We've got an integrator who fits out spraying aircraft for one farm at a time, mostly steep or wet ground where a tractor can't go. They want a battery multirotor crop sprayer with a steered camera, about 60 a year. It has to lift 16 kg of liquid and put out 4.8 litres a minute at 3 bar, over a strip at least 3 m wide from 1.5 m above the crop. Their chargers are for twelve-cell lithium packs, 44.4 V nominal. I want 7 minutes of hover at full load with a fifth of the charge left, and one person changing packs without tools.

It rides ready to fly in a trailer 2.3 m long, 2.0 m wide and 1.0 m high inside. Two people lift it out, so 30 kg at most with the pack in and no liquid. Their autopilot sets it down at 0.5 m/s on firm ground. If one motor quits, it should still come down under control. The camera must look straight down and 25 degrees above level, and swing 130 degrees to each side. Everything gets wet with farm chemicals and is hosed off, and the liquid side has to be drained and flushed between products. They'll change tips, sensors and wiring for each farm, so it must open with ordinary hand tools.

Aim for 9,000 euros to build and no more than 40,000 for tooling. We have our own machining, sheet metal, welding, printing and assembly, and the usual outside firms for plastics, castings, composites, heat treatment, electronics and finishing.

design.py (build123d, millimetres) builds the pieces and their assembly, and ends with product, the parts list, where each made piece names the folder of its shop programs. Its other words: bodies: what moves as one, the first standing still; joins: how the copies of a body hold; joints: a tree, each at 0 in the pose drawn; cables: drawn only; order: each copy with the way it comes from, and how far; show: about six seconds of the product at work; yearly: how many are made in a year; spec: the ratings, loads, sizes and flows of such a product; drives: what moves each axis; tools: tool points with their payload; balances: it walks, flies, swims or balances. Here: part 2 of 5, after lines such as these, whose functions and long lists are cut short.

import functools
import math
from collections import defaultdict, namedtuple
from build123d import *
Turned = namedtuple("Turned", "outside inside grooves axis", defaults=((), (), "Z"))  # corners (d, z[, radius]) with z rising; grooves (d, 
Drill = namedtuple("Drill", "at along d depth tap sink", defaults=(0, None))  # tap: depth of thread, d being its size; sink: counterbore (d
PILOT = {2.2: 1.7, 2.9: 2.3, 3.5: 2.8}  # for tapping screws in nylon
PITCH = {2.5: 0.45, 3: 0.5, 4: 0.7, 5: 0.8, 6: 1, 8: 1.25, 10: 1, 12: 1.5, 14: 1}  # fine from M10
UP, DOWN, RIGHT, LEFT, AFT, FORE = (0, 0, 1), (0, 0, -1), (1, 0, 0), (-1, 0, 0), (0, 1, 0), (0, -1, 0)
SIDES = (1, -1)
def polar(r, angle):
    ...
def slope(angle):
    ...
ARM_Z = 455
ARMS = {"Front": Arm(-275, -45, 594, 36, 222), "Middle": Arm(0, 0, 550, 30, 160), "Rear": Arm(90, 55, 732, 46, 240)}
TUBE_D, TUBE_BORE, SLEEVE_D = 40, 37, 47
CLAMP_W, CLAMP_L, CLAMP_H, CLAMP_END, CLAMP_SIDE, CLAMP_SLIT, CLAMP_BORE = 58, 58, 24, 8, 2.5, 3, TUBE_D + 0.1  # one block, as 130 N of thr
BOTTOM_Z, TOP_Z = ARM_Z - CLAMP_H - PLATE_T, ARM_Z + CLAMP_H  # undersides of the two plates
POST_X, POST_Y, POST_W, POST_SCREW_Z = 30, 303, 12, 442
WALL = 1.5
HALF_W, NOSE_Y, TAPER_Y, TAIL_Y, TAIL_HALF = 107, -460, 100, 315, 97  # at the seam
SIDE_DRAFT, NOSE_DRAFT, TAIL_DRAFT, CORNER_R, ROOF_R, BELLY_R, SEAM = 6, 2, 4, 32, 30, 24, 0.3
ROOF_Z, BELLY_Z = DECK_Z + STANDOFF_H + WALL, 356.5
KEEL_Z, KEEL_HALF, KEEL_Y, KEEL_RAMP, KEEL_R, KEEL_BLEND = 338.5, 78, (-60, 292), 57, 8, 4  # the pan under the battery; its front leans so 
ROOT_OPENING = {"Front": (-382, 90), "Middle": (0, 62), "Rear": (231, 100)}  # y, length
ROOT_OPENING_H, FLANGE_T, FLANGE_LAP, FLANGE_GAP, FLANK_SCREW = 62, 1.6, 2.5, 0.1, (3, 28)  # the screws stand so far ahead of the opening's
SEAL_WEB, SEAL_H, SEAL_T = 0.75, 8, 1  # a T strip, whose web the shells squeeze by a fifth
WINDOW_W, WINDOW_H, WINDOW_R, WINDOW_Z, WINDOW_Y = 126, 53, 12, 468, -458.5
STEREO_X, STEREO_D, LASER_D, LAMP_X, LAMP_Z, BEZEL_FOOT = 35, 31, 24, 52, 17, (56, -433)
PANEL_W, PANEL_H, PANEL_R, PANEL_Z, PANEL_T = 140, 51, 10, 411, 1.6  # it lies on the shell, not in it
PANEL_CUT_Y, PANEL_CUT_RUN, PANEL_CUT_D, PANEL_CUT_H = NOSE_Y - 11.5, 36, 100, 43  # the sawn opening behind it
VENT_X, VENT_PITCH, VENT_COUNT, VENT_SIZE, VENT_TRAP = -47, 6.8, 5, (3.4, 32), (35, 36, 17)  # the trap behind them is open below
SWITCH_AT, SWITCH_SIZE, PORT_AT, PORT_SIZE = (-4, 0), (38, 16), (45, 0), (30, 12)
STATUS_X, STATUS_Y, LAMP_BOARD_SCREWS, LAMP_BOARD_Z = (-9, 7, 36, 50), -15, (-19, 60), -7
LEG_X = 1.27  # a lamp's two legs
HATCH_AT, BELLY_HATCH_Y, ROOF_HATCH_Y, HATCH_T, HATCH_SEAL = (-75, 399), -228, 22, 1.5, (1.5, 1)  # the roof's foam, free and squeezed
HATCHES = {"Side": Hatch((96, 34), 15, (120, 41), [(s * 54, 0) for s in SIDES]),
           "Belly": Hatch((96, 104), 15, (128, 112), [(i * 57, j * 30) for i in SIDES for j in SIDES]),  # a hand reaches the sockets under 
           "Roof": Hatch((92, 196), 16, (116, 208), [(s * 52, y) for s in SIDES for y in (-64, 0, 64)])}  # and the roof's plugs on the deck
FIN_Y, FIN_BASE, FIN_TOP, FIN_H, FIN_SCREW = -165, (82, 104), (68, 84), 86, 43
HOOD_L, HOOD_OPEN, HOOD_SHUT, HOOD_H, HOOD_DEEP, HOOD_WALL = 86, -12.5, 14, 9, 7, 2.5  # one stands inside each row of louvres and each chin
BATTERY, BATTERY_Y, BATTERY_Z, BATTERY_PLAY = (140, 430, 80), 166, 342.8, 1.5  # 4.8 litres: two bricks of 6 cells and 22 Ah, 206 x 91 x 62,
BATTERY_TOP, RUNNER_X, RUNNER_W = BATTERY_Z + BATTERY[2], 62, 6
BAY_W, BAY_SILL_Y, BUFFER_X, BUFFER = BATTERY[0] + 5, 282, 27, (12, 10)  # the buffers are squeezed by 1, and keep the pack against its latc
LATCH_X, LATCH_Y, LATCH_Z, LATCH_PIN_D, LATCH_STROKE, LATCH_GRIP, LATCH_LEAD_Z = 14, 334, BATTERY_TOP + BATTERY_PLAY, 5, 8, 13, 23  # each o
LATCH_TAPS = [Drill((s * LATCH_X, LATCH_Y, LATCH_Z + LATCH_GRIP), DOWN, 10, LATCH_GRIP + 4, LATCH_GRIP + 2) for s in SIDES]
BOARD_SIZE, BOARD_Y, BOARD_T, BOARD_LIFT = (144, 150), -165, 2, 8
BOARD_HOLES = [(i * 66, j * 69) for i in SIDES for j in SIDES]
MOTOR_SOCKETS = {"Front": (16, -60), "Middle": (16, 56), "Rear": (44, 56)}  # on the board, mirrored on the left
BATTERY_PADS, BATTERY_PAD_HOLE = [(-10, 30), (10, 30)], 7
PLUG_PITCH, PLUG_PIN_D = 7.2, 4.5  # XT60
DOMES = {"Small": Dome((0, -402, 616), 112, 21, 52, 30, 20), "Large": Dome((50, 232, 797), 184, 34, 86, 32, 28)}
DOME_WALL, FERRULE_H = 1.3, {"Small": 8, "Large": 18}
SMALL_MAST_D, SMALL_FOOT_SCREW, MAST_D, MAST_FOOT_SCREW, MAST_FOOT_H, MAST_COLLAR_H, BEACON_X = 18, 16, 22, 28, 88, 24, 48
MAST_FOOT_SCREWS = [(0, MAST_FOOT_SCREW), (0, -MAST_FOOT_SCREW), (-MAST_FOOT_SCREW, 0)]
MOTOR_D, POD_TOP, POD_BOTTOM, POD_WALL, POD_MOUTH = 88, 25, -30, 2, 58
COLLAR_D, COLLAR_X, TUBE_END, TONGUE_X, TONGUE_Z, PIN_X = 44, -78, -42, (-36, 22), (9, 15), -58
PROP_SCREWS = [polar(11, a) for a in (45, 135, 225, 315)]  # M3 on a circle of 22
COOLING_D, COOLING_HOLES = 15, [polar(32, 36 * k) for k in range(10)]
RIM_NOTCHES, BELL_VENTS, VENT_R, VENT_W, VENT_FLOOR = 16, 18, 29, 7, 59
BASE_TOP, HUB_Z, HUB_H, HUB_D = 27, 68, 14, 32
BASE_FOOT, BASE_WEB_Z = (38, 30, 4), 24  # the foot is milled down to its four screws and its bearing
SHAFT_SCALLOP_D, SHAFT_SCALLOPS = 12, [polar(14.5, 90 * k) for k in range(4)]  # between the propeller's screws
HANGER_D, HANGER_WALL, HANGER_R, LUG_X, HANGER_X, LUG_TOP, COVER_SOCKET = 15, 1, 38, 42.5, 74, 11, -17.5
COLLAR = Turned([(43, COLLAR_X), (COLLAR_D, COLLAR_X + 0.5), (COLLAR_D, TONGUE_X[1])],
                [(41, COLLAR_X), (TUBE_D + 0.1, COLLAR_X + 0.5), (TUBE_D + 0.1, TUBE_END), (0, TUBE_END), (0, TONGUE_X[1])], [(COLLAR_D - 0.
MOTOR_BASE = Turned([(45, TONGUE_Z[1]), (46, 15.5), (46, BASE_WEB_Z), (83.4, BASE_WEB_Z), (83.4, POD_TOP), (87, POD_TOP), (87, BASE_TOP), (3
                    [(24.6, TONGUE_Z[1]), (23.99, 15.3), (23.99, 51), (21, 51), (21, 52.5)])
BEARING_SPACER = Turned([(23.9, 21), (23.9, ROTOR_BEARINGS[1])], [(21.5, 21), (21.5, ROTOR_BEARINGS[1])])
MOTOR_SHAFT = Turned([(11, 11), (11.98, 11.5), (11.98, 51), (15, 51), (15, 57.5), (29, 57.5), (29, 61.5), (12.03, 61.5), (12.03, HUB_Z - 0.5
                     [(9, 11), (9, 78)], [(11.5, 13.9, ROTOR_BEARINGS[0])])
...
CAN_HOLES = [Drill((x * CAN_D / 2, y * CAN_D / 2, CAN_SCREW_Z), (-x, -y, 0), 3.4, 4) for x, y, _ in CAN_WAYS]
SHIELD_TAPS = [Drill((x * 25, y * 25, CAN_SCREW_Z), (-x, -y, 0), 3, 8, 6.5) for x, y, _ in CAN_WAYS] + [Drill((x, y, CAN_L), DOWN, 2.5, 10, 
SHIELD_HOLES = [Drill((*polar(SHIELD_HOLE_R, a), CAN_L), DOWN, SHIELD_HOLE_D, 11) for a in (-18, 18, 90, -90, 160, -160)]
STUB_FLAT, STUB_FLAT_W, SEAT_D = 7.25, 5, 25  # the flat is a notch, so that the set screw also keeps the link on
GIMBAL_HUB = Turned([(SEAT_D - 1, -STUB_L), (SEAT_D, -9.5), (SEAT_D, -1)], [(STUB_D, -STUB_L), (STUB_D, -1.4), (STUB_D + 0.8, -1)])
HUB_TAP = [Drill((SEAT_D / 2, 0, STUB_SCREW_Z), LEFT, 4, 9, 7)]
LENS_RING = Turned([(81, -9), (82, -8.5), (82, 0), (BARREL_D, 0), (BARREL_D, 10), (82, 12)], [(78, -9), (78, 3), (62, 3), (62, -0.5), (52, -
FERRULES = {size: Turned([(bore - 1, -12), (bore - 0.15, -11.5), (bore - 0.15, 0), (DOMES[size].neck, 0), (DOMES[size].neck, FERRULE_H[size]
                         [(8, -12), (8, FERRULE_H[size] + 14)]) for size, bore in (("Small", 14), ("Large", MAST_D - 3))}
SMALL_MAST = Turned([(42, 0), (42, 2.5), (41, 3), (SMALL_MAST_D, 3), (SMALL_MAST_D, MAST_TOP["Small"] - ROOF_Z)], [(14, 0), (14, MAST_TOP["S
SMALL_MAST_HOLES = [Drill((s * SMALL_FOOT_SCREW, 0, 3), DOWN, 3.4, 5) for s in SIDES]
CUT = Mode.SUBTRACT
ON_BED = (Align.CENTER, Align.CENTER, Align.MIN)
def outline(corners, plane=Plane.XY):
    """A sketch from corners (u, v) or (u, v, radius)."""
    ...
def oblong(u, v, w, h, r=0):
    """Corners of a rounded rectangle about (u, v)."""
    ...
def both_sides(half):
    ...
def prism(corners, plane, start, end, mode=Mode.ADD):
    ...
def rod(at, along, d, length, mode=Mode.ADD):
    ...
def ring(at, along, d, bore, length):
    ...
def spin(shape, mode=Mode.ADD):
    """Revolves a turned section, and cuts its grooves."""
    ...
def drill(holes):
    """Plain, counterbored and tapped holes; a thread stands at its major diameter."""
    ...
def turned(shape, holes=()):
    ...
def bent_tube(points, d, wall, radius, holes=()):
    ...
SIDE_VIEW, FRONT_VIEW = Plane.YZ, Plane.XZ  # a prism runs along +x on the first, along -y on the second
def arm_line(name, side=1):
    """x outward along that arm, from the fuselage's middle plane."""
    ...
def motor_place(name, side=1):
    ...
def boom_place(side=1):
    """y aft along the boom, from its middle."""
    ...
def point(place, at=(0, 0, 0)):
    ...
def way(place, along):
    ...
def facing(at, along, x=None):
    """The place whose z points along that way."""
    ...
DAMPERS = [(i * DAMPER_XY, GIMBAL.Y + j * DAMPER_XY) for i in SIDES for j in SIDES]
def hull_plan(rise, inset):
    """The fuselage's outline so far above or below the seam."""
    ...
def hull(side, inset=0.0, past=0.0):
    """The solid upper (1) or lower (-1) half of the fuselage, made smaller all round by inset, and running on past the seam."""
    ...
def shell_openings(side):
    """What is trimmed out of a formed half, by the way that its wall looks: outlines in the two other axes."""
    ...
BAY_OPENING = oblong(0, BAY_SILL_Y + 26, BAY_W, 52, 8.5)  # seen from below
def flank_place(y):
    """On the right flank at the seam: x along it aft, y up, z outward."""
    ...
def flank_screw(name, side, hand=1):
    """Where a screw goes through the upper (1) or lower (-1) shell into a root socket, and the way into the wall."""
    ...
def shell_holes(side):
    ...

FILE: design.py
def shell(side):
    with BuildPart() as half:
        add(hull(side))
        add(hull(side, WALL, 2), mode=CUT)
        reach = {RIGHT: (SIDE_VIEW, 60, 120), LEFT: (SIDE_VIEW, -60, -120), FORE: (FRONT_VIEW, 420, 480), DOWN: (Plane.XY, BELLY_Z - 1, BELLY_Z + 8), UP: (Plane.XY, ROOF_Z - 8, ROOF_Z + 1)}
        for looks, openings in shell_openings(side).items():
            for opening in openings:
                prism(opening, *reach[looks], CUT)
        if side < 0:
            prism(BAY_OPENING, Plane.XY, KEEL_Z - 1, ARM_Z, CUT)
            with BuildSketch(Plane((0, PANEL_CUT_Y, PANEL_Z))):
                SlotCenterToCenter(PANEL_CUT_RUN, PANEL_CUT_D)
            extrude(amount=PANEL_CUT_H / 2, both=True, mode=CUT)
        drill(shell_holes(side))
    return half.part


def make_upper_shell():
    return shell(1)


def make_lower_shell():
    return shell(-1)


def root_socket(name):
    """A sleeve on the arm's tube, with a flange that lies against both shells, closes their opening and ties them together."""
    y, length = ROOT_OPENING[name]
    to_arm, end, high = arm_line(name).inverse(), ARMS[name].sleeve, ROOT_OPENING_H / 2 + FLANGE_LAP
    flank, long = Plane(to_arm * flank_place(y)), length / 2 + FLANGE_LAP
    across = Plane(flank.origin, x_dir=flank.y_dir, z_dir=flank.x_dir)
    wall = lambda deep: [(rise, -deep - abs(rise) * slope(SIDE_DRAFT)) for rise in (-high - 1, 0, high + 1)]
    face, back = wall(WALL + FLANGE_GAP), wall(WALL + FLANGE_GAP + FLANGE_T)
    with BuildPart() as socket:
        prism([(-long, -high, 30), (long, -high, 5), (long, high, 5), (-long, high, 30)], flank, -10, 0)
        prism([*face, (high + 1, 5), (-high - 1, 5)], across, -length, length, CUT)
        rod((40, 0, 0), RIGHT, SLEEVE_D - 2, end - 40)
        rod((end - 5, 0, 0), RIGHT, SLEEVE_D, 5)
        prism([*back, (high + 1, -200), (-high - 1, -200)], across, -300, 300, CUT)
        for side in SIDES:
            boss = to_arm * facing(*flank_screw(name, side))
            rod(point(boss, (0, 0, WALL + 1)), way(boss, UP), 6, 3.5)
            rod(point(boss), way(boss, UP), PILOT[2.2], 8, CUT)
        rod((0, 0, 0), RIGHT, TUBE_D + 0.3, end, CUT)
    return socket.part


def make_front_root_socket():
    return root_socket("Front")


def make_middle_root_socket():
    return root_socket("Middle")


def make_rear_root_socket():
    return root_socket("Rear")


ROOT_ENDS = [y + s * (length / 2 + FLANGE_LAP + 0.5) for y, length in ROOT_OPENING.values() for s in (-1, 1)]
SEAL_RUNS = dict(zip(("Nose", "Front", "Rear", "Tail"), zip([NOSE_Y, *ROOT_ENDS[1::2]], [*ROOT_ENDS[::2], TAIL_Y])))


def make_seam_seal(name):
    """One length of the strip on the right, about the seam's plane."""
    (start, end), lips = SEAL_RUNS[name], WALL + SEAL_H / 2 * slope(SIDE_DRAFT)
    with BuildPart() as seal:
        prism(hull_plan(0, 0.3), Plane.XY, -SEAL_WEB / 2, SEAL_WEB / 2)
        prism(hull_plan(0, lips), Plane.XY, -SEAL_H / 2, SEAL_H / 2)
        prism(hull_plan(0, lips + SEAL_T), Plane.XY, -SEAL_H, SEAL_H, CUT)
        inner = WINDOW_W / 2 + 4 if name == "Nose" else BAY_W / 2 + 4
        prism([(inner, start), (HALF_W, start), (HALF_W, end), (inner, end)], Plane.XY, -SEAL_H, SEAL_H, Mode.INTERSECT)
    return seal.part


WINDOW_PLACE = Pos(0, WINDOW_Y, WINDOW_Z) * FRONT_VIEW.location  # z looks ahead
PANEL_PLACE = Location((0, NOSE_Y + (ARM_Z - PANEL_Z) * slope(NOSE_DRAFT), PANEL_Z), (90 + NOSE_DRAFT, 0, 0)) * Pos(0, 0, PANEL_T + 0.05)
EYES = [(-STEREO_X, STEREO_D), (0, LASER_D), (STEREO_X, STEREO_D)]


def make_sensor_window():
    foot_y, foot_z = ARM_Z - CLAMP_H - WINDOW_Z, WINDOW_Y - BEZEL_FOOT[1]
    with BuildPart() as window:
        prism(oblong(0, 0, WINDOW_W, WINDOW_H, WINDOW_R), Plane.XY, -3, 0)
        prism(oblong(0, 2, WINDOW_W + 6, WINDOW_H + 2, WINDOW_R), Plane.XY, -5, -2.6)  # behind the shells
        for x, d in EYES:
            rod((x, 0, -14), UP, d + 3.6, 10)
        for s in SIDES:
            prism(oblong(s * BEZEL_FOOT[0], foot_y + 10, 10, 20), Plane.XY, foot_z - 5, -4.5)
            rod((s * BEZEL_FOOT[0], foot_y, foot_z), AFT, PILOT[2.9], 11, CUT)
            rod((s * LAMP_X, LAMP_Z, -6), UP, 5.1, 7, CUT)
        for x, d in EYES:
            rod((x, 0, -15), UP, d + 0.3, 16, CUT)
    return window.part


def make_nose_panel():
    with BuildPart() as panel:
        prism(oblong(0, 0, PANEL_W, PANEL_H, PANEL_R), Plane.XY, -PANEL_T, 0)
        chamfer(panel.faces().sort_by(Axis.Z)[-1].edges(), 0.6)
        prism(oblong(0, 0, PANEL_W - 10, PANEL_CUT_H - 1, 2), Plane.XY, -PANEL_T - 1.4, -PANEL_T)  # locates it in the opening
        for x in LAMP_BOARD_SCREWS:
            rod((x, STATUS_Y, LAMP_BOARD_Z), UP, 6, -LAMP_BOARD_Z - 1)
            rod((x, STATUS_Y, LAMP_BOARD_Z), UP, PILOT[2.2], 5.5, CUT)
        wide, high, deep = VENT_TRAP
        prism(oblong(VENT_X, 0, wide, high), Plane.XY, -deep, -PANEL_T - 1)
        prism(oblong(VENT_X, -1.5, wide - 3, high), Plane.XY, 1.5 - deep, -PANEL_T - 1.4, CUT)
        with Locations((VENT_X, 0, 0)), GridLocations(VENT_PITCH, 0, VENT_COUNT, 1):
            Box(*VENT_SIZE, 10, mode=CUT)
        for at, (w, h) in ((SWITCH_AT, SWITCH_SIZE), (PORT_AT, PORT_SIZE)):
            prism(oblong(*at, w - 2.7, h - 2.7), Plane.XY, -5, 1, CUT)
        for x in STATUS_X:
            rod((x, STATUS_Y, -5), UP, 5.2, 6, CUT)
    return panel.part


def make_vent_hood():
    """Bonded inside the lower shell; open along one side only."""
    out, hollow = HOOD_L / 2, HOOD_L / 2 - HOOD_WALL
    with BuildPart() as hood:
        prism([(-out, HOOD_OPEN), (out, HOOD_OPEN), (out, HOOD_SHUT), (-out, HOOD_SHUT)], Plane.XY, 0, HOOD_H)
        prism([(-hollow, HOOD_OPEN - 1), (hollow, HOOD_OPEN - 1), (hollow, HOOD_SHUT - HOOD_WALL, 3), (-hollow, HOOD_SHUT - HOOD_WALL, 3)], Plane.XY, 0, HOOD_DEEP, CUT)
    return hood.part


LAMP_BOARD = oblong(sum(LAMP_BOARD_SCREWS) / 2, STATUS_Y - 3.5, LAMP_BOARD_SCREWS[1] - LAMP_BOARD_SCREWS[0] + 8, 16)


def make_lamp_board():
    with BuildPart() as board:
        prism(LAMP_BOARD, Plane.XY, 0, 1.6)
        drill([Drill((x, STATUS_Y, 0), UP, 2.4, 2) for x in LAMP_BOARD_SCREWS] + [Drill((x + s * LEG_X, STATUS_Y, 0), UP, 0.9, 2) for x in STATUS_X for s in SIDES])
    return board.part


def make_power_board():
    with BuildPart() as board:
        prism(oblong(0, 0, *BOARD_SIZE), Plane.XY, 0, BOARD_T)
        drill([Drill((x, y, 0), UP, 3.2, 3) for x, y in BOARD_HOLES] + [Drill((x, y, 0), UP, BATTERY_PAD_HOLE, 3) for x, y in BATTERY_PADS])
        drill([Drill((i * x + j * PLUG_PITCH / 2, y, 0), UP, PLUG_PIN_D, 3) for x, y in MOTOR_SOCKETS.values() for i in SIDES for j in SIDES])
    return board.part


def hatch_plan(name):
    """Its outline, and its holes (x, y, d)."""
    hatch = HATCHES[name]
    return oblong(0, 0, *hatch.cover, hatch.r + 3), [(x, y, 3.4) for x, y in hatch.screws]


def hatch_cover(name, thick=HATCH_T):
    rim, holes = hatch_plan(name)
    with BuildPart() as cover:
        prism(rim, Plane.XY, 0, thick)
        drill([Drill((x, y, 0), UP, d, thick) for x, y, d in holes])
    return cover.part


def make_side_hatch():
    (long, high), r = HATCHES["Side"][:2]
    with BuildPart() as hatch:
        add(hatch_cover("Side"))
        chamfer(hatch.faces().sort_by(Axis.Z)[-1].outer_wire().edges(), 0.6)
        prism(oblong(0, 0, long - 1, high - 1.5, r), Plane.XY, -WALL, 0)
        prism(oblong(0, 0, long - 5, high - 5.5, r - 2), Plane.XY, -WALL, 0, CUT)
    return hatch.part


def make_belly_hatch():
    return hatch_cover("Belly")


def make_roof_hatch():
    return hatch_cover("Roof")


HATCH_SEAL_WINDOW = oblong(0, 0, *HATCHES["Roof"].opening, HATCHES["Roof"].r)


def make_hatch_seal():
    with BuildPart() as seal:
        add(hatch_cover("Roof", HATCH_SEAL[0]))
        prism(HATCH_SEAL_WINDOW, Plane.XY, 0, HATCH_SEAL[0], CUT)
    return seal.part


def fin_body(inset):
    with BuildPart() as body:
        loft([outline(oblong(0, 0, w - 2 * inset, length - 2 * inset), Plane.XY.offset(z)) for (w, length), z in ((FIN_BASE, 0), (FIN_TOP, FIN_H - inset))], ruled=True)
        fillet(body.edges().filter_by(lambda e: e.bounding_box().size.Z > 20), 11 - inset)
        fillet(body.faces().sort_by(Axis.Z)[-1].edges(), 8 - inset)
    return body.part


def make_fin():
    """The radio's cover."""
    with BuildPart() as fin:
        add(fin_body(0))
        add(fin_body(DOME_WALL), mode=CUT)
        for s in SIDES:
            prism(oblong(0, s * (FIN_SCREW + 1.7), 8, 11.4), Plane.XY, 0, 11)
            rod((0, s * FIN_SCREW, 0), UP, PILOT[2.9], 10, CUT)
    return fin.part


COVER_BACK = TAIL_Y + 3


def make_tail_cover():
    """Screwed to the tail posts, it shuts the bay over the pack and carries its two latches."""
    wall_y = lambda z: TAIL_Y - (ARM_Z - z) * slope(TAIL_DRAFT) + 0.3
    low, high, seat, shelf = LATCH_Z, ARM_Z - 1, POST_Y + POST_W / 2, LATCH_Z + LATCH_GRIP
    with BuildPart() as cover:
        prism([(wall_y(low), low), (wall_y(low) + 1.8, low), (wall_y(high) + 1.8, high), (wall_y(high), high)], SIDE_VIEW, -BAY_W / 2 - 3, BAY_W / 2 + 3)
        prism([(wall_y(low), low), (COVER_BACK, low), (COVER_BACK, high), (wall_y(high) - 2, high)], SIDE_VIEW, -POST_X - 7, POST_X + 7)
        prism([(COVER_BACK - 1, low), (LATCH_Y + 4, low), (LATCH_Y + 4, shelf), (COVER_BACK - 1, high - 2)], SIDE_VIEW, -1.5, 1.5)
        prism(oblong(0, LATCH_Y, 2 * LATCH_X, 3), Plane.XY, low, shelf)
        for s in SIDES:
            prism(oblong(s * POST_X, (BOTTOM_Z + 2.5 + high) / 2, 14, high - BOTTOM_Z - 2.5), FRONT_VIEW, -seat, -COVER_BACK)
            prism(oblong(s * LATCH_X, (COVER_BACK + LATCH_Y) / 2, 9, LATCH_Y - COVER_BACK), Plane.XY, low, shelf)
            rod((s * LATCH_X, LATCH_Y, low), UP, 19, LATCH_GRIP)
            prism(oblong(s * RUNNER_X, low, RUNNER_W + 2 * BATTERY_PLAY + 1, 2 * (BOTTOM_Z - low)), FRONT_VIEW, -seat, -COVER_BACK, CUT)
            drill([Drill((s * POST_X, COVER_BACK, POST_SCREW_Z), FORE, 4.5, 10), Drill((s * LATCH_X, COVER_BACK, low + LATCH_LEAD_Z), FORE, 6, 10)])
        drill([Drill(hole.at, hole.along, hole.d - PITCH[hole.d], hole.depth) for hole in LATCH_TAPS])  # printed at the core's size, and tapped
    return cover.part


# ================================================================ antennas
def dome_half(dome, way_up):
    r, edge = dome.d / 2, dome.half - 0.5
    return outline([(0, way_up * dome.half), (r, way_up * dome.half, edge - 1), (r, way_up * 0.3), (r - DOME_WALL, way_up * 0.3),
                    (r - DOME_WALL, way_up * (dome.half - DOME_WALL), edge - 1 - DOME_WALL), (0, way_up * (dome.half - DOME_WALL))], FRONT_VIEW)


def dome_screws(dome):
    return [polar(dome.d / 2 - dome.half - 2, a) for a in (20, 110, 200, 290)]


def socket_screws(dome):
    return [polar(dome.socket_d / 2 - 10, a) for a in (0, 180)]


def dome_top(dome):
    with BuildPart() as top:
        revolve(dome_half(dome, 1), Axis.Z)
        for x, y in dome_screws(dome):
            rod((x, y, 0), UP, 7, dome.half - 1)
            rod((x, y, 0), UP, PILOT[2.9], 10, CUT)
    return top.part


def dome_bowl(dome):
    r = dome.d / 2
    with BuildPart() as bowl:
        revolve(dome_half(dome, -1), Axis.Z)
        revolve(outline([(r - 1, -3), (r - 1, -0.3), (r - DOME_WALL - 0.3, -0.3), (r - DOME_WALL - 0.3, 2), (r - 3.2, 2), (r - 3.2, -1)], FRONT_VIEW), Axis.Z)  # lip inside the top
        for x, y in dome_screws(dome):
            rod((x, y, 0), DOWN, 9.4, dome.half - 1)
            drill([Drill((x, y, -dome.half), UP, 3.2, dome.half, 0, (6.6, dome.half - 2))])
        drill([Drill((x, y, -dome.half), UP, 3.2, 3) for x, y in socket_screws(dome)] + [Drill((0, 0, -dome.half), UP, 10, 3)])
    return bowl.part


def dome_socket(dome):
    top, low, h = dome.socket_d / 2, dome.neck / 2 + dome.socket_d / 9, dome.socket_h
    hollow = [(low - 4, 2.5 - h), (10.5, 2.5 - h), (10.5, 15.5 - h)] if low > 18 else [(low - 4, 15.5 - h)]
    with BuildPart() as socket:
        revolve(outline([(7.6, -h), (low - 2, -h), (top - 7, -5), (top, -5, 2), (top, 0), (top - 13.5, 0), (top - 13.5, -9), *hollow, (5, 15.5 - h), (5, 14 - h), (7.6, 14 - h)], FRONT_VIEW), Axis.Z)
        for k in range(12):
            prism([(low - 4, -h), (low, -h, 1), (top - 3, -4), (top - 12, -4)], FRONT_VIEW.rotated((0, 0, 30 * k)), -dome.socket_d / 32, dome.socket_d / 32)
        drill([Drill((x, y, 0), DOWN, PILOT[2.9], 9) for x, y in socket_screws(dome)])
    return socket.part


def make_small_dome_top():
    return dome_top(DOMES["Small"])


def make_small_dome_bowl():
    return dome_bowl(DOMES["Small"])


def make_small_dome_socket():
    return dome_socket(DOMES["Small"])


def make_large_dome_top():
    return dome_top(DOMES["Large"])


def make_large_dome_bowl():
    return dome_bowl(DOMES["Large"])


def make_large_dome_socket():
    return dome_socket(DOMES["Large"])


def make_small_ferrule():
    return turned(FERRULES["Small"])


def make_large_ferrule():
    return turned(FERRULES["Large"])


def make_small_mast():
    return turned(SMALL_MAST, SMALL_MAST_HOLES)


MAST_SEAT, MAST_PIN_WAY = 4, (*polar(1, -25), 0)
MAST_PIN = Drill((*polar(MAST_D / 2 + 3, -25), 52), tuple(-v for v in MAST_PIN_WAY), 4.1, 6)  # a blind rivet, which backs up the bond


def make_mast_foot():
    with BuildPart() as foot:
        prism(oblong(0, 0, 30, 2 * MAST_FOOT_SCREW + 14, 6), Plane.XY, 0, MAST_SEAT)
        rod((0, 0, 0), UP, MAST_D + 6, MAST_FOOT_H)
        for s in SIDES:
            prism(both_sides([(MAST_FOOT_SCREW + 2, MAST_SEAT - 1), (MAST_FOOT_SCREW - 2, 34, 20), (5, MAST_FOOT_H - 2)]), SIDE_VIEW, s * 6, s * 9)
            prism([(-10, MAST_SEAT - 1), (-34, MAST_SEAT - 1), (-30, 40, 30), (-10, MAST_FOOT_H - 4)], FRONT_VIEW, s * 4, s * 6.5)
        prism(oblong(-22, 0, 30, 18, 4), Plane.XY, 0, MAST_SEAT)
        rod(MAST_PIN.at, MAST_PIN.along, 13, 6)
        rod((0, 0, MAST_SEAT), UP, MAST_D + 0.3, MAST_FOOT_H, CUT)
        drill([MAST_PIN] + [Drill((x, y, MAST_SEAT), DOWN, 3.4, 5) for x, y in MAST_FOOT_SCREWS] + [Drill((0, 0, MAST_SEAT), DOWN, 10, 5)])
    return foot.part


def make_mast_collar():
    """Bonded under the ferrule; its arm carries the beacon."""
    with BuildPart() as collar:
        rod((0, 0, 0), DOWN, MAST_D + 10, MAST_COLLAR_H)
        chamfer(collar.faces().sort_by(Axis.Z)[0].edges(), 2.5)
        prism([(8, -4), (BEACON_X + 16, -4), (BEACON_X + 16, -9), (24, -9), (8, -18)], FRONT_VIEW, -7, 7)
        drill([Drill((0, 0, 0), DOWN, MAST_D + 0.3, MAST_COLLAR_H)] + [Drill((BEACON_X + s * 11, 0, -4), DOWN, 3.4, 6) for s in SIDES])
    return collar.part


# ================================================================ rotors
def make_collar():
    """Bonded and riveted on the tube; its tongue carries the motor."""
    with BuildPart() as collar:
        spin(COLLAR)
        for low, high in ((-30, TONGUE_Z[0]), (TONGUE_Z[1], 30)):
            prism([(TONGUE_X[0], low), (40, low), (40, high), (TONGUE_X[0], high)], FRONT_VIEW, -30, 30, CUT)
        drill(COLLAR_HOLES + CABLE_WAY + COLLAR_PINS)
    return collar.part


def pod(lug):
    with BuildPart() as cup:
        spin(POD)
        if lug:
            revolve(outline([(MOTOR_D / 2 - 5, -20), (MOTOR_D / 2 - 3.5, -20), (MOTOR_D / 2 - 1, -12), (MOTOR_D / 2 - 1, 23), (MOTOR_D / 2 - 5, 23)], FRONT_VIEW.rotated((0, 0, -45))), Axis.Z, 90)  # a wall of 5 round the lug
            rod((LUG_X - 5, 0, 0), RIGHT, 32, 3.4)
            rod((LUG_X - 5, 0, 0), RIGHT, 26, 5)
            rod((LUG_X, 0, 0), RIGHT, 30.3, 5, CUT)
            rod((LUG_X - 6, 0, 0), RIGHT, 5.5, 7, CUT)
        rod((-25, 0, 0), LEFT, COLLAR_D + 0.3, 30, CUT)
    return cup.part


def make_pod():
    return pod(False)


def make_front_pod():
    return pod(True)


def make_pod_cover():
    return turned(POD_COVER, COVER_HOLES)


LUG_BORE = [Drill((HANGER_X, 0, -17.5), UP, HANGER_D + 0.1, 17.5 + LUG_TOP)]


def make_hanger_lug():
    return turned(LUG, LUG_BORE + LUG_HOLES)


NOTCH_D, NOTCH_DEPTH = 5, 1.2


def make_motor_base():
    with BuildPart() as base:
        spin(MOTOR_BASE)
        extrude(outline(oblong(0, 0, 60, 60)) - outline(oblong(0, 0, *BASE_FOOT)), amount=BASE_WEB_Z, mode=CUT)
        with Locations((0, 0, BASE_TOP - NOTCH_DEPTH)), PolarLocations(MOTOR_D / 2 - 1, RIM_NOTCHES):
            Cylinder(NOTCH_D / 2, 3, align=ON_BED, mode=CUT)  # drains
        drill([Drill((x, y, BASE_TOP), DOWN, COOLING_D, 4) for x, y in COOLING_HOLES] + BASE_TAPS)
    return base.part


def make_bearing_spacer():
    return turned(BEARING_SPACER)

def make_motor_shaft():
    return turned(MOTOR_SHAFT, SHAFT_TAPS + [Drill((x, y, 61.5), DOWN, SHAFT_SCALLOP_D, 4) for x, y in SHAFT_SCALLOPS])


def make_flux_ring():
    return turned(FLUX_RING)


def make_bell():
    with BuildPart() as bell:
        spin(BELL)
        with BuildSketch(Plane.XY.offset(VENT_FLOOR)):
            with PolarLocations(VENT_R + 15, BELL_VENTS):
                SlotCenterToCenter(30, VENT_W)
        extrude(amount=10, mode=CUT)
        drill(BELL_HOLES)
    return bell.part


def make_propeller_cap():
    return turned(PROP_CAP, PROP_CAP_HOLES)


def blade_edges(row, hand):
    """Leading and trailing edge of a station, as (y, z) from the hub's middle."""
    _, chord, _, angle, lead = row
    return [(hand * y, z) for y, z in (polar(lead, angle), polar(lead - chord, angle))]


def blade_section(row, hand):
    (y0, z0), (y1, z1) = blade_edges(row, hand)
    x, t = row[0], row[2]
    land = 0.3 + t / 12  # half the edge's thickness, at the parting
    side = lambda share: [(x, y0 + (y1 - y0) * u, z0 + (z1 - z0) * u + math.copysign(land, share) + share * (t - 2 * land) * h) for u, h in ((0, 0), (0.08, 0.55), (0.3, 1), (0.65, 0.68), (1, 0))]
    upper, lower = side(0.8), side(-0.2)
    return Face(Wire([Edge.make_spline(upper, parameters=[0, 0.1, 0.32, 0.66, 1]), Edge.make_line(upper[-1], lower[-1]), Edge.make_spline(lower, parameters=[0, 0.1, 0.32, 0.66, 1]), Edge.make_line(upper[0], lower[0])]))


def rib_section(x, y, widest, low, high):
    w = ROOT_RIB_W / 2
    return outline([(y + u, z) for u, z in both_sides([(w - 0.3, low), (w, widest), (w - 0.3, high)])], SIDE_VIEW.offset(x))


def propeller(hand):
    with BuildPart() as prop:
        for rows in (BLADE[:4], BLADE[3:8], BLADE[7:]):
            loft([blade_section(row, hand) for row in rows])
        for y in (ROOT_RIB_Y, -ROOT_RIB_Y):
            tip = hand * y * slope(BLADE[2][3]) + 1.2
            loft([rib_section(ROOT_RIB_X[0], y, 0.8, 0.3 - HUB_H / 2, HUB_H / 2 - 0.3), rib_section(ROOT_RIB_X[1], y, tip, tip - 0.6, tip + 0.6)])
        add(prop.part.rotate(Axis.Z, 180))
        spin(Turned([(HUB_D - 0.4, -HUB_H / 2), (HUB_D, 0), (HUB_D - 0.4, HUB_H / 2)]))
        for way_up in SIDES:
            for k in range(4):
                extrude(outline(HUB_CORE, Plane.XY.rotated((0, 0, 90 * k)).offset(way_up * HUB_H / 2)), amount=-way_up * (HUB_H - HUB_WEB) / 2, taper=1.5, mode=CUT)
        drill([Drill((x, y, HUB_H), DOWN, d, 2 * HUB_H) for x, y, d in [(0, 0, 12), *((x, y, 3.4) for x, y in PROP_SCREWS)]])
    return prop.part


def make_left_hand_propeller():
    return propeller(-1)


def make_right_hand_propeller():
    """It lifts when it turns anticlockwise, seen from above."""
    return propeller(1)


# ================================================================ booms
BOOM_TUBE_HALF = BOOM_HALF + BOOM_END - BUSH_L


def make_boom():
    with BuildPart() as boom:
        ring((0, -BOOM_TUBE_HALF, 0), AFT, BOOM_D, BOOM_D - 2 * BOOM_WALL, 2 * BOOM_TUBE_HALF)
        drill(BOOM_HOLES)
    return boom.part


def saddled(shape, holes=()):
    with BuildPart() as piece:
        spin(shape)
        rod((0, -20, 0), AFT, BOOM_D, 40, CUT)
        drill(holes)
    return piece.part


def make_nozzle_boss():
    return saddled(NOZZLE_BOSS)


def make_boom_post():
    return saddled(BOOM_POST, POST_HOLES)


def make_nozzle_nut():
    return turned(NOZZLE_NUT)


def make_nozzle_stem():
    return turned(NOZZLE_STEM)


def make_hose_tail():
    return turned(HOSE_TAIL)


def make_boom_bush():
    return turned(BOOM_BUSH)


def make_boom_plug():
    return turned(BOOM_PLUG)


def hanger_path(name):
    top, reach = HANGERS[name]
    return [(0, 0, top - BOOM_Z), (0, 0, FOOT_RISE), (0, reach + FOOT_PAST, FOOT_RISE)]


def make_front_hanger():
    return bent_tube(hanger_path("Front"), HANGER_D, HANGER_WALL, HANGER_R)


def make_rear_hanger():
    return bent_tube(hanger_path("Rear"), HANGER_D, HANGER_WALL, HANGER_R)


def make_right_truss():
    """Bonded on the middle arm; its foot clamps the boom."""
    foot = motor_place("Middle").inverse() * boom_place() * Pos(0, TRUSS_Y, 0)
    down = Vector(0, foot.position.Y, foot.position.Z)
    web, drop, (inner, outer) = Plane((0, 0, 0), x_dir=RIGHT, z_dir=Vector(RIGHT).cross(-down)), down.length, TRUSS_SLEEVE
    edge = lambda z, inward=0: outer + (foot.position.X + 12 - outer) * (-z - 20) / (drop - 36) - inward
    with BuildPart() as truss:
        prism([(outer, -12), (outer, -20), (edge(16 - drop), 16 - drop), (edge(16 - drop, 26), 16 - drop), (edge(-165, 25), -165, 120), (edge(-105, 38), -105, 150), (inner + 4, -46, 8), (inner + 2, -12)], web, -TRUSS_T / 2, TRUSS_T / 2)
        for low, high in ((-60, -42), (-142, -70), (-176, -152)):
            prism([(edge(high, 6), high, 3), (edge(low, 6), low, 3), (edge(low, 18), low, 3), (edge(high, 19), high, 3)], web, -TRUSS_T, TRUSS_T, CUT)
        prism([(edge(-32, 26), -32, 3), (edge(-104, 25), -104, 1.5), (inner + 14, -43, 4), (inner + 13, -32, 3)], web, -TRUSS_T, TRUSS_T, CUT)
        ring((inner, 0, 0), RIGHT, TUBE_D + 7, TUBE_D + 0.3, outer - inner)
        prism(both_sides([(TRUSS_FOOT[0] / 2, 0.3), (TRUSS_FOOT[0] / 2, 18, 6), (10, 27)]), Plane(foot * FRONT_VIEW.location), -TRUSS_FOOT[1] / 2, TRUSS_FOOT[1] / 2)
        rod(point(foot, (0, -20, 0)), way(foot, AFT), BOOM_D, 40, CUT)
        drill([Drill(point(foot, (s * TRUSS_SCREW, 0, 0)), UP, PILOT[3.5], 12) for s in SIDES] + [TRUSS_PIN, Drill(TRUSS_PIN.at, UP, 9, 3)])
    return truss.part


def make_left_truss():
    with BuildPart() as truss:
        add(mirror(make_right_truss(), Plane.XZ, mode=Mode.PRIVATE))
    return truss.part


def make_truss_cap():
    with BuildPart() as cap:
        prism(both_sides([(TRUSS_FOOT[0] / 2, -0.3), (TRUSS_FOOT[0] / 2, -14, 4)]), FRONT_VIEW, -TRUSS_FOOT[1] / 2, TRUSS_FOOT[1] / 2)
        rod((0, -20, 0), AFT, BOOM_D, 40, CUT)
        drill([Drill((s * TRUSS_SCREW, 0, -14), UP, 3.8, 14, 0, (7.4, 5)) for s in SIDES])
    return cap.part


# ================================================================ tanks
def cut_groove(inset):
    """It comes in over the shoulder, runs down the front wall and ends under the heel."""
    deep, lean = GROOVE_DEPTH + inset, slope(GROOVE_FLANK)
    wall, shift, over = deep - TANK_END, inset * slope(GROOVE_FLANK / 2), GROOVE_DEPTH + 4
    top, knee, end = TANK_TOP + 1 - inset, GROOVE_TOP - shift, shift - GROOVE_END
    line = [(wall + (top - knee) * lean, top), (wall, knee, 12 - inset), (wall, deep, HEEL_R - deep), (end, deep, 20 + inset), (end + 20, deep - 20 * lean)]
    with BuildLine() as path:
        Polyline(*[(0, *c[:2]) for c in line])
        for y, z, radius in line[1:-1]:
            fillet(path.vertices().sort_by_distance((0, y, z))[0], radius)
    across = Plane((0, *line[0]), x_dir=RIGHT, z_dir=(0, lean, 1))
    sweep(outline(both_sides([(GROOVE_W / 2 + shift, 0, GROOVE_R + inset), (GROOVE_W / 2 + shift + over / lean, -over)]), across), path.wire(), mode=CUT)


def neck_thread(y, z, half_turns, d, tip, corner=0, mode=Mode.ADD):
    """A right-hand trapezoidal helix that starts on the mould's parting."""
    root = THREAD_CORE / 2 - 0.5
    wide = tip / 2 + (d / 2 - root) * slope(THREAD_FLANK)
    with BuildPart(mode=Mode.PRIVATE) as half_turn:
        path = Helix(THREAD_PITCH, THREAD_PITCH / 2, THREAD_CORE / 2, mode=Mode.PRIVATE)
        sweep(outline([(root, -wide), (d / 2, -tip / 2, corner), (d / 2, tip / 2, corner), (root, wide)], FRONT_VIEW), path, is_frenet=True)
    for k in range(half_turns):
        add(Location((0, y, z + k * THREAD_PITCH / 2), (0, 0, 90 + 180 * k)) * half_turn.part, mode=mode)


@functools.cache
def tank_body(inset=0.0):
    """Two lobes with their necks, and the waist between them, which damps the slosh."""
    w, waist, end, step = TANK_W / 2 - inset, WAIST_W / 2 - inset, TANK_END - inset, LOBE_Y - LOBE_L / 2 + inset
    quarter = [(waist, step, WAIST_R + inset), (w, step, LOBE_R - 5 - inset), (w, end, LOBE_R - inset)]
    d, bend, foot = THREAD_CORE - 2 * inset, SKIRT_Z - inset * slope(SKIRT_ANGLE / 2), SKIRT_Z - 10
    neck = turned(Turned([(d + 2 * (bend - foot) * slope(SKIRT_ANGLE), foot), (d, bend, SKIRT_R + inset), (d, NECK_TOP - inset, NECK_R - inset), (MOUTH_D, NECK_TOP - inset)]))
    with BuildPart() as body:
        prism(both_sides([*((x, -y, r) for x, y, r in quarter[::-1]), *quarter]), Plane.XY, inset, TANK_TOP - inset)
        fillet(body.faces().sort_by(Axis.Z)[0].edges(), HEEL_R - inset)
        fillet(body.faces().sort_by(Axis.Z)[-1].edges(), SHOULDER_R - inset)
        rod((0, TANK_END - HEEL_R, SNOUT_Z), AFT, SNOUT_D - 2 * inset, SNOUT_END - inset - TANK_END + HEEL_R)
        fillet(body.edges(Select.NEW), SNOUT_R + inset)
        for y, z in TUNNELS:
            rod((-WAIST_W, y, z), RIGHT, TUNNEL_CORE + 2 * inset, 2 * WAIST_W, CUT)
            fillet(body.edges(Select.LAST).filter_by(GeomType.CIRCLE), TUNNEL_R - inset)
        cut_groove(inset)
        with Locations((0, LOBE_Y), (0, -LOBE_Y)):
            add(neck, rotation=(0, 0, 90))
        if not inset:
            for s in SIDES:
                neck_thread(s * LOBE_Y, THREAD_Z, THREAD_HALF_TURNS, *THREAD_RIB)
            for z, long in zip(TICKS, TICK_L):
                prism([(TANK_END, z - TICK_SIZE[0] / 2), (TANK_END + TICK_SIZE[1], z), (TANK_END, z + TICK_SIZE[0] / 2)], SIDE_VIEW, -long / 2, long / 2)
    return body.part


def make_tank():
    with BuildPart() as tank:
        add(tank_body())
        add(tank_body(TANK_WALL), mode=CUT)
        drill([Drill((0, s * LOBE_Y, NECK_TOP), DOWN, MOUTH_D, TANK_WALL + 1) for s in SIDES] + TANK_HOLES)
    return tank.part


def make_tank_pin():
    """Carries the rear carrier's block across both walls of the waist."""
    return turned(TANK_PIN, PIN_TAPS)


CAP_RIBS = {"Hanger cap": 12, "Filler cap": 4}
FLUTE_D, FLUTE_OUT, FLUTE_Z = 8, 1.2, 284
CAP_SLOTS = {"Hanger cap": [oblong(s * 39, 0, 47, 14, 4.5) for s in SIDES], "Filler cap": []}  # in the rib that takes no screw


def cap_pockets(name):
    rib = CAP_RIBS[name] / 2
    quarter = [(rib, 14, 4.5), (rib, 62.5, 4.5), (30, 56.5, 38), (56.5, 30, 38), (62.5, rib, 4.5), (14, rib, 4.5)]
    return [[(i * x, j * y, r) for x, y, r in quarter] for i in SIDES for j in SIDES]


def tank_cap(name, holes):
    with BuildPart() as cap:
        spin(CAP)
        rod((0, 0, CAP_RELIEF[1]), UP, CAP_RELIEF[0], CAP_RELIEF[2] - CAP_RELIEF[1], CUT)
        neck_thread(0, THREAD_Z + THREAD_SHIFT - THREAD_PITCH, THREAD_HALF_TURNS + 4, *THREAD_GROOVE, mode=CUT)
        for pocket in cap_pockets(name) + CAP_SLOTS[name]:
            prism(pocket, Plane.XY, CAP_FLOOR, CAP_TOP + 1, CUT)
        with Locations((0, 0, FLUTE_Z)), PolarLocations(CAP_D / 2 + FLUTE_OUT, CAP_FLUTES, 180 / CAP_FLUTES):
            Cylinder(FLUTE_D / 2, 40, align=ON_BED, mode=CUT)
        drill(holes)
    return cap.part


def make_hanger_cap():
    """Pinned to the front carrier; it also holds the strap's upper end."""
    return tank_cap("Hanger cap", CAP_BORE + CAP_HOLES)


def make_filler_cap():
    return tank_cap("Filler cap", CAP_VENT)


GASKET = (CAP_RELIEF[0] - 0.4, MOUTH_D + 10, 2)  # it stays in the cap, behind the thread


def make_cap_gasket():
    with BuildPart() as gasket:
        ring((0, 0, 0), UP, *GASKET)
    return gasket.part


STRAP_Y, STRAP_Z, STRAP_CORNER = GROOVE_DEPTH - TANK_END - INSERT_T - STRAP_T / 2, GROOVE_DEPTH - STRAP_T / 2, 4
STRAP_LINE = [(-LOBE_Y - CAP_D / 2 - STRAP_T / 2, CAP_TOP + 1), (-LOBE_Y - CAP_D / 2 - STRAP_T / 2, STRAP_JOG + 6, 4), (STRAP_Y, STRAP_JOG - 6, 4),
              (STRAP_Y, STRAP_Z, HEEL_R - 3), (-STRAP_END, STRAP_Z)]  # middle of the strip: y, z, radius


def make_tank_strap():
    """It hooks under the heel, clear of the ground, and hangs the front lobe on its cap."""
    with BuildPart() as strap:
        with BuildLine() as path:
            Polyline(*[(0, *c[:2]) for c in STRAP_LINE])
            for y, z, radius in STRAP_LINE[1:-1]:
                fillet(path.vertices().sort_by_distance((0, y, z))[0], radius)
        with BuildSketch(Plane((0, *STRAP_LINE[0]))):
            Rectangle(STRAP_W, STRAP_T)
        sweep(path=path.line)
        fillet(strap.edges().filter_by(lambda e: e.length < STRAP_T + 0.1 and min(math.dist(tuple(e.center())[1:], STRAP_LINE[k]) for k in (0, -1)) < 0.1), STRAP_CORNER)
        drill([Drill((0, STRAP_LINE[0][0] - 2, CAP_SCREW_Z), AFT, 6.6, 4)] + [Drill(at, along, 6.6, 5) for at, along in STRAP_SEATS])
    return strap.part


def carrier_path(name):
    run, x, z = CARRIERS[name]
    return [(CARRIER_X, 0, CARRIER_TOP), (CARRIER_X, 0, run), (x, 0, run), (x, 0, z)]


CARRIER_PINS = [Drill((CARRIER_X + CARRIER_D / 2, 0, z), LEFT, 5.5, CARRIER_D + 3) for z in BRACKET_SCREW_Z]
CARRIER_HOLES = {"Front": CARRIER_PINS + [Drill((TANK_X, -CARRIER_D / 2, CAP_SCREW_Z), AFT, 5.5, CARRIER_D + 3)],
                 "Rear": CARRIER_PINS + [Drill((TANK_X - DROP_X - CARRIER_D / 2, 0, BLOCK_Z), RIGHT, 5.5, CARRIER_D + 3)]}


def make_front_carrier():
    return bent_tube(carrier_path("Front"), CARRIER_D, CARRIER_WALL, CARRIER_R, CARRIER_HOLES["Front"])


def make_rear_carrier():
    return bent_tube(carrier_path("Rear"), CARRIER_D, CARRIER_WALL, CARRIER_R, CARRIER_HOLES["Rear"])


PIPE_PATH, PIPE_R = [(18, 0, PUMP_PORT_Z), (DROP_X, 0, PUMP_PORT_Z), (DROP_X, 0, BLOCK_Z + 4)], 20


def make_delivery_pipe():
    return bent_tube(PIPE_PATH, PIPE_D, PIPE_WALL, PIPE_R)


BRACKET_OUTLINE = [(BRACKET[0], -BRACKET[2] / 2, 2), (BRACKET[1], -BRACKET[2] / 2, 6), (BRACKET[1], BRACKET[2] / 2, 6), (BRACKET[0], BRACKET[2] / 2, 2)]


def make_carrier_bracket():
    with BuildPart() as bracket:
        prism(BRACKET_OUTLINE, Plane.XY, *BRACKET[3:])
        drill(BRACKET_BORE + BRACKET_HOLES)
    return bracket.part


BLOCK_IN, VALVE_IN, BLOCK_FLANGE, BLOCK_WEB = WAIST_W / 2, WAIST_W / 2 + INSERT_T, 6, 11
BLOCK_OUTLINE = oblong((BLOCK_IN + BLOCK_OUT) / 2, 0, BLOCK_OUT - BLOCK_IN, BLOCK_L, 3)
BLOCK_POCKETS = [oblong(BLOCK_IN + BLOCK_FLANGE + 6.5, j * (BLOCK_WEB + 30) / 2, 13, 30, 4.5) for j in SIDES]  # open at the sides


def make_carrier_block():
    with BuildPart() as block:
        prism(BLOCK_OUTLINE, Plane.XY, -BLOCK_H / 2, BLOCK_H / 2)
        for pocket in BLOCK_POCKETS:
            prism(pocket, Plane.XY, -BLOCK_H, BLOCK_H, CUT)
        drill(BLOCK_BORE + BLOCK_HOLES + BLOCK_TAPS)
    return block.part


EYE_OUTLINE = [(6, 0), (6, EYE_BASE), (-EYE_FACE, EYE_BASE, 2), (-EYE_FACE, EYE_H), (-EYE_FACE - EYE_T, EYE_H, 2), (-EYE_FACE - EYE_T, 0, 2)]


def make_brace_eye():
    with BuildPart() as eye:
        prism(EYE_OUTLINE, SIDE_VIEW, -EYE_W / 2, EYE_W / 2)
        drill(EYE_HOLES)
    return eye.part


def make_brace():
    """A tube with both ends pressed flat."""
    wide, run = math.pi * (BRACE_D - BRACE_WALL) / 2 + BRACE_WALL, 1.2 * BRACE_D
    with BuildPart() as brace:
        for z, inward in ((-BRACE_END, 1), (BRACE_L + BRACE_END, -1)):
            with BuildSketch(Plane.XY.offset(z)):
                SlotOverall(wide, 2 * BRACE_WALL)
            extrude(amount=inward * BRACE_FLAT)
            for grow, mode in ((0, Mode.ADD), (-BRACE_WALL, CUT)):
                with BuildSketch(Plane.XY.offset(z + inward * BRACE_FLAT)):
                    SlotOverall(wide + 2 * grow, max(2 * (BRACE_WALL + grow), 0.2))
                with BuildSketch(Plane.XY.offset(z + inward * (BRACE_FLAT + run))):
                    SlotOverall(BRACE_D + 2 * grow + 0.02, BRACE_D + 2 * grow)
                loft(mode=mode)
        start = BRACE_FLAT + run - BRACE_END
        ring((0, 0, start), UP, BRACE_D, BRACE_D - 2 * BRACE_WALL, BRACE_L - 2 * start)
        drill(BRACE_HOLES)
    return brace.part


# ================================================================ gimbal
PAN_PLACE = facing((0, 0, PAN_Z), UP, (*polar(1, -55), 0))
ROLL_PLACE = facing((0, ROLL_Y, 0), AFT, UP)
TILT_PLACES = [facing((s * TILT_X, 0, 0), (s, 0, 0), AFT) for s in SIDES]
STUB_WAYS = {"pan": RIGHT, "roll": DOWN, "tilt": DOWN}  # where each set screw comes from


def motor_seat(place, screw_r=NECK_D / 2):
    """The sleeve that a gimbal motor slides into."""
    along = way(place, UP)
    rod(point(place, (0, 0, CAN_SEAT - 2.5)), along, NECK_D, CAN_L - CAN_SEAT + 2.5)
    rod(point(place, (0, 0, CAN_SEAT)), along, CAN_D + 0.3, CAN_L + 10, CUT)
    rod(point(place), along, 32.6, CAN_SEAT, CUT)
    for x, y, _ in CAN_WAYS:
        rod(point(place, (0, 0, CAN_SCREW_Z)), way(place, (x, y, 0)), 3.4, screw_r + 1, CUT)


def loom_port(place):
    """From the link's hollow to the gap under that motor's cover."""
    prism(oblong(PORT_R, 0, *LOOM_PORT[::-1], 1), Plane(place), DRUM_Z[0] - 5, DRUM_Z[0], CUT)


def stub_seat(place, comes_from, reach):
    """The boss that a link's hub is bonded in, with the way for its set screw."""
    along, screw = way(place, DOWN), point(place, (0, 0, STUB_SCREW_Z))
    rod(point(place, (0, 0, -1)), along, SEAT_D + 5, STUB_L + 0.5)
    rod(screw, comes_from, 8, reach)
    drill([Drill(point(place, (0, 0, -1)), along, LOOM_BORE + 1, STUB_L + 1, 0, (SEAT_D + 0.3, STUB_L - 1))])
    rod(screw, comes_from, 4.8, reach + 14, CUT)


def pan_lug(swing=0, play=0, mode=Mode.ADD):
    """The stop lug on the front of the head, or the room that it takes in swinging so far each way."""
    (wide, high), arc = PAN_LUG, PAN_LUG_ARC + 2 * swing
    section = oblong(PAN_LUG_R, HEAD_TOP + high / 2, wide + 2 * play, high + 2 * play)
    revolve(outline(section, Plane.XZ.rotated((0, 0, -90 - arc / 2))), Axis.Z, arc, mode=mode)


def make_gimbal_base():
    low = PAN_Z + CAN_SEAT - 2.5
    with BuildPart() as base:
        prism(oblong(0, 0, 2 * DAMPER_XY + 20, 2 * DAMPER_XY + 20, 14), Plane.XY, GIMBAL_PLATE_Z - 4, GIMBAL_PLATE_Z)
        rod((0, 0, low), UP, BASE_D, GIMBAL_PLATE_Z - low)
        chamfer(base.faces().sort_by(Axis.Z)[0].edges(), 1)
        rod((0, 0, low + BASE_FLOOR), UP, BASE_D - 2 * SKIN - 1, 50, CUT)
        pan_lug(PAN_RANGE + PAN_OVERRUN, PAN_LUG_PLAY, CUT)
        prism(oblong(0, low + BASE_FLOOR + BASE_DRAIN[1] / 2, *BASE_DRAIN), FRONT_VIEW, -BASE_D, 0, CUT)
        for x, y, _ in CAN_WAYS:
            rod(point(PAN_PLACE, (x * 28, y * 28, CAN_SCREW_Z)), way(PAN_PLACE, (x, y, 0)), 8, 15.5)
        motor_seat(PAN_PLACE, BASE_D / 2)
        drill([Drill((x, y - GIMBAL.Y, GIMBAL_PLATE_Z), DOWN, 4.5, 4) for x, y in DAMPERS])
    return base.part


LEG_Y, LEG_R = ROLL_Y + CAN_SEAT - 2.5, 14


def arm_lid_band(outer, inner, short, mode=Mode.ADD):
    """Between two depths under the pan arm's skin, and so much smaller all round than the lid's opening; its ends lean the way that the lid comes off."""
    edge = lambda deep: [(ARM_LID_Y + short + deep, HEAD_Z + deep), (LEG_Y + deep, HEAD_Z + deep, LEG_R + deep), (LEG_Y + deep, ARM_LID_Z + short + deep)]
    prism([*edge(outer), *edge(inner)[::-1]], SIDE_VIEW, short - ARM_LID_W / 2, ARM_LID_W / 2 - short, mode)


def pan_arm_body(inset):
    top, back, front = HEAD_TOP - inset, ROLL_Y + DRUM_Z[0] - 1 - inset, LEG_Y + inset
    with BuildPart() as body:
        prism([(0, HEAD_Z + inset), (front, HEAD_Z + inset, LEG_R + inset), (front, 0), (back, 0), (back, top, 34 - inset), (0, top)], SIDE_VIEW, inset - PAN_ARM_W / 2, PAN_ARM_W / 2 - inset)
        fillet(body.edges().filter_by(lambda e: e.bounding_box().size.X < 1 and e.center().Y > 1 and e.center().Z > 1), 5 - inset)
        spin(Turned([(HEAD_D - 2 * inset, HEAD_Z + inset, 4 - inset), (HEAD_D - 2 * inset, top - 1), (HEAD_D - 2 * inset - 2, top)]))
    return body.part


def make_pan_arm():
    with BuildPart() as arm:
        add(pan_arm_body(0))
        for s in SIDES:
            prism(oblong(s * 24, PILOT_Z, 16, 20, 3), FRONT_VIEW, 20, 39)  # cheeks beside the pilot's camera
        add(pan_arm_body(SKIN), mode=CUT)
        rod((0, PILOT_Y, PILOT_Z), AFT, PILOT_D + 7, 16)
        rod((0, 0, PAN_Z - 3), UP, 40, 4.5)
        rod((0, 0, PAN_Z - 1), UP, 35, 5, CUT)
        pan_lug()
        stub_seat(PAN_PLACE, STUB_WAYS["pan"], HEAD_D / 2 - 1)
        motor_seat(ROLL_PLACE)
        loom_port(ROLL_PLACE)
        arm_lid_band(1, SKIN + 1.5, -LID_LEDGE)
        arm_lid_band(-1, SKIN, 0, CUT)
        arm_lid_band(0, SKIN + 2, LID_LEDGE, CUT)
        for x, y in ARM_LID_SCREWS:
            prism(oblong(x + math.copysign(2, x), y, 10, 6, 2.5), Plane.XY, HEAD_Z + SKIN, HEAD_Z + SKIN + 5)
        drill([Drill((0, PILOT_Y, PILOT_Z), AFT, 12, 20, 0, (PILOT_D + 0.3, 14))] + [Drill((x, y, HEAD_Z), UP, PILOT[2.2], 8) for x, y in ARM_LID_SCREWS])
    return arm.part


def make_pan_arm_lid():
    with BuildPart() as lid:
        arm_lid_band(0, SKIN, LID_PLAY)
        drill([Drill((x, y, HEAD_Z), UP, 2.4, SKIN) for x, y in ARM_LID_SCREWS] + [Drill((0, 20, HEAD_Z), UP, 4, SKIN)])  # and a drain
    return lid.part


def yoke_plan(inset):
    inner, outer, back, bar = TILT_X + CAN_SEAT - 2.5 + inset, TILT_X + DRUM_Z[0] - 1 - inset, ROLL_Y - 1 - inset, YOKE_INNER_Y + inset
    return both_sides([(inner, bar, 8 + inset), (inner, 0), (outer, 0), (outer, back, 28 - inset)])


def yoke_body(inset):
    with BuildPart() as body:
        prism(yoke_plan(inset), Plane.XY, inset - YOKE_H / 2, YOKE_H / 2 - inset)
        fillet(body.edges().filter_by(lambda e: e.bounding_box().size.Z < 1 and e.center().Y > 1), 5 - inset)
    return body.part


def make_yoke():
    with BuildPart() as yoke:
        add(yoke_body(0))
        add(yoke_body(SKIN), mode=CUT)
        prism(oblong(0, YOKE_LID_Y + 50, 200, 100), Plane.XY, YOKE_LID_Z, YOKE_H, CUT)
        for x, y in YOKE_LID_SCREWS:
            rod((x, y, YOKE_LID_Z - 9), UP, 11, 6)
            rod((x, y, YOKE_LID_Z - 9), UP, PILOT[2.2], 6, CUT)
        stub_seat(ROLL_PLACE, STUB_WAYS["roll"], YOKE_H / 2)
        for place in TILT_PLACES:
            motor_seat(place)
            loom_port(place)
        drill([Drill((s * 36, 78, -YOKE_H / 2), UP, 8, 3) for s in SIDES])  # drains
    return yoke.part


def make_yoke_lid():
    top, lip = YOKE_H / 2, YOKE_LID_Z - 2
    with BuildPart() as lid:
        add(yoke_body(0))
        split(bisect_by=Plane.XY.offset(YOKE_LID_Z))
        prism(yoke_plan(SKIN + LID_PLAY), Plane.XY, lip, YOKE_LID_Z)
        prism(yoke_plan(SKIN + LID_PLAY + 1.2), Plane.XY, lip, top - SKIN, CUT)
        split(bisect_by=FRONT_VIEW.offset(-YOKE_LID_Y - LID_PLAY), keep=Keep.BOTTOM)
        rod((0, ROLL_Y, 0), FORE, SEAT_D + 6, STUB_L + 3, CUT)  # clears the hub's boss
        for x, y in YOKE_LID_SCREWS:
            rod((x, y, lip - 1), UP, 8, top - lip)
            drill([Drill((x, y, top), DOWN, 2.4, 10, 0, (4.8, top - lip - 0.5))])
    return lid.part


def make_drum_cover():
    low, high = DRUM_Z
    with BuildPart() as cover:
        spin(Turned([(DRUM_D - 1, low), (DRUM_D, low + 1), (DRUM_D, high - 3), (DRUM_D - 6, high)], [(DRUM_D - 3, low), (DRUM_D - 3, high - 3.6), (DRUM_D - 7.2, high - 1.5), (0, high - 1.5), (0, high)]))
        for angle in (60, 180, -60):
            prism(oblong(NECK_D / 2 + 2.8, 0, 5.3, 7), Plane.XY.rotated((0, 0, angle)), low + 1, CAN_L + 1)
        drill([Drill((0, 0, CAN_SCREW_Z), along, 3.4, DRUM_D) for along in CAN_WAYS])
    return cover.part


def make_gimbal_can():
    return turned(GIMBAL_CAN, CAN_HOLES)


def make_gimbal_shaft():
    with BuildPart() as shaft:
        spin(GIMBAL_SHAFT)
        prism(oblong(STUB_FLAT + 2, 0, 4, STUB_D), Plane.XY, STUB_SCREW_Z - STUB_FLAT_W / 2, STUB_SCREW_Z + STUB_FLAT_W / 2, CUT)
    return shaft.part


def make_gimbal_hub():
    return turned(GIMBAL_HUB, HUB_TAP)

def make_bearing_shield():
    return turned(BEARING_SHIELD, SHIELD_HOLES + SHIELD_TAPS)


def camera_body(inset):
    with BuildPart() as body:
        prism(oblong(sum(CAMERA_Y) / 2, 0, CAMERA_Y[1] - CAMERA_Y[0] - 2 * inset, CAMERA_H - 2 * inset, CAMERA_R - 2 - inset), SIDE_VIEW, inset + 1 - TILT_X, TILT_X - 1 - inset)
        fillet(body.edges().filter_by(lambda e: e.bounding_box().size.X < 1), 6 - inset)
    return body.part


def make_camera_case():
    with BuildPart() as case:
        add(camera_body(0))
        rod((0, CAMERA_Y[0] + 8, 0), FORE, BARREL_D, CAMERA_Y[0] + 8 - BARREL_Y)
        rod((0, CAMERA_Y[0] + 8, 0), FORE, BARREL_COLLAR[0], BARREL_COLLAR[1] + 8)
        chamfer(case.edges(Select.LAST).sort_by(Axis.Y).filter_by(lambda e: e.bounding_box().size.X > BARREL_D + 1)[0], 1)
        add(camera_body(SKIN), mode=CUT)
        drill([Drill((0, BARREL_SCREW_Y, 0), along, 2.4, BARREL_D) for along in BARREL_WAYS])
        rod((0, CAMERA_Y[0] + 9, 0), FORE, BARREL_D - 3.8, 70, CUT)
        split(bisect_by=FRONT_VIEW.offset(-CAMERA_SPLIT))
        for x, z in CAMERA_SCREWS:
            prism(oblong(x + math.copysign(1.5, x), z, 10, 7), FRONT_VIEW, -CAMERA_SPLIT, 12 - CAMERA_SPLIT)
            rod((x, CAMERA_SPLIT, z), FORE, PILOT[2.9], 10, CUT)
        for y in ZOOM_SCREW_Y:
            rod((0, y, 1 - CAMERA_H / 2), UP, 12, (CAMERA_H - ZOOM_SIZE[1]) / 2 - 1)
            rod((0, y, -CAMERA_H / 2), UP, 3.4, 30, CUT)
        for place in TILT_PLACES:
            stub_seat(place, STUB_WAYS["tilt"], CAMERA_H / 2 - 4)
    return case.part


def make_camera_back():
    with BuildPart() as back:
        add(camera_body(0))
        add(camera_body(SKIN), mode=CUT)
        split(bisect_by=FRONT_VIEW.offset(-CAMERA_SPLIT), keep=Keep.BOTTOM)
        for x, z in CAMERA_SCREWS:
            rod((x, CAMERA_SPLIT, z), AFT, 9, CAMERA_Y[1] - CAMERA_SPLIT - 1)
            drill([Drill((x, CAMERA_Y[1], z), FORE, 3.2, 15, 0, (6.4, CAMERA_Y[1] - CAMERA_SPLIT - 2))])
    return back.part


def make_lens_ring():
    z, spigot = BARREL_Y - BARREL_SCREW_Y, LENS_RING.inside[0][0] / 2
    with BuildPart() as bezel:
        spin(LENS_RING)
        for x, _, y in BARREL_WAYS:
            rod((x * (spigot + 1), y * (spigot + 1), z), (-x, -y, 0), 6, 6)
        drill([Drill((0, 0, z), (x, y, 0), PILOT[2.2], BARREL_D) for x, _, y in BARREL_WAYS])
    return bezel.part


# ================================================================ bought parts
HEADS = {"ISO4762": {2.5: (4.5, 2.5, 2), 3: (5.5, 3, 2.5), 4: (7, 4, 3), 5: (8.5, 5, 4)}, "ISO7380": {3: (5.7, 1.65, 2), 4: (7.6, 2.2, 2.5), 5: (9.5, 2.75, 3), 6: (10.5, 3.3, 4)},
         "TAPPING": {2.2: (4.2, 1.83, 1.4), 2.9: (5.5, 2.41, 1.8), 3.5: (6.6, 2.9, 2.2)}}  # across, high, key
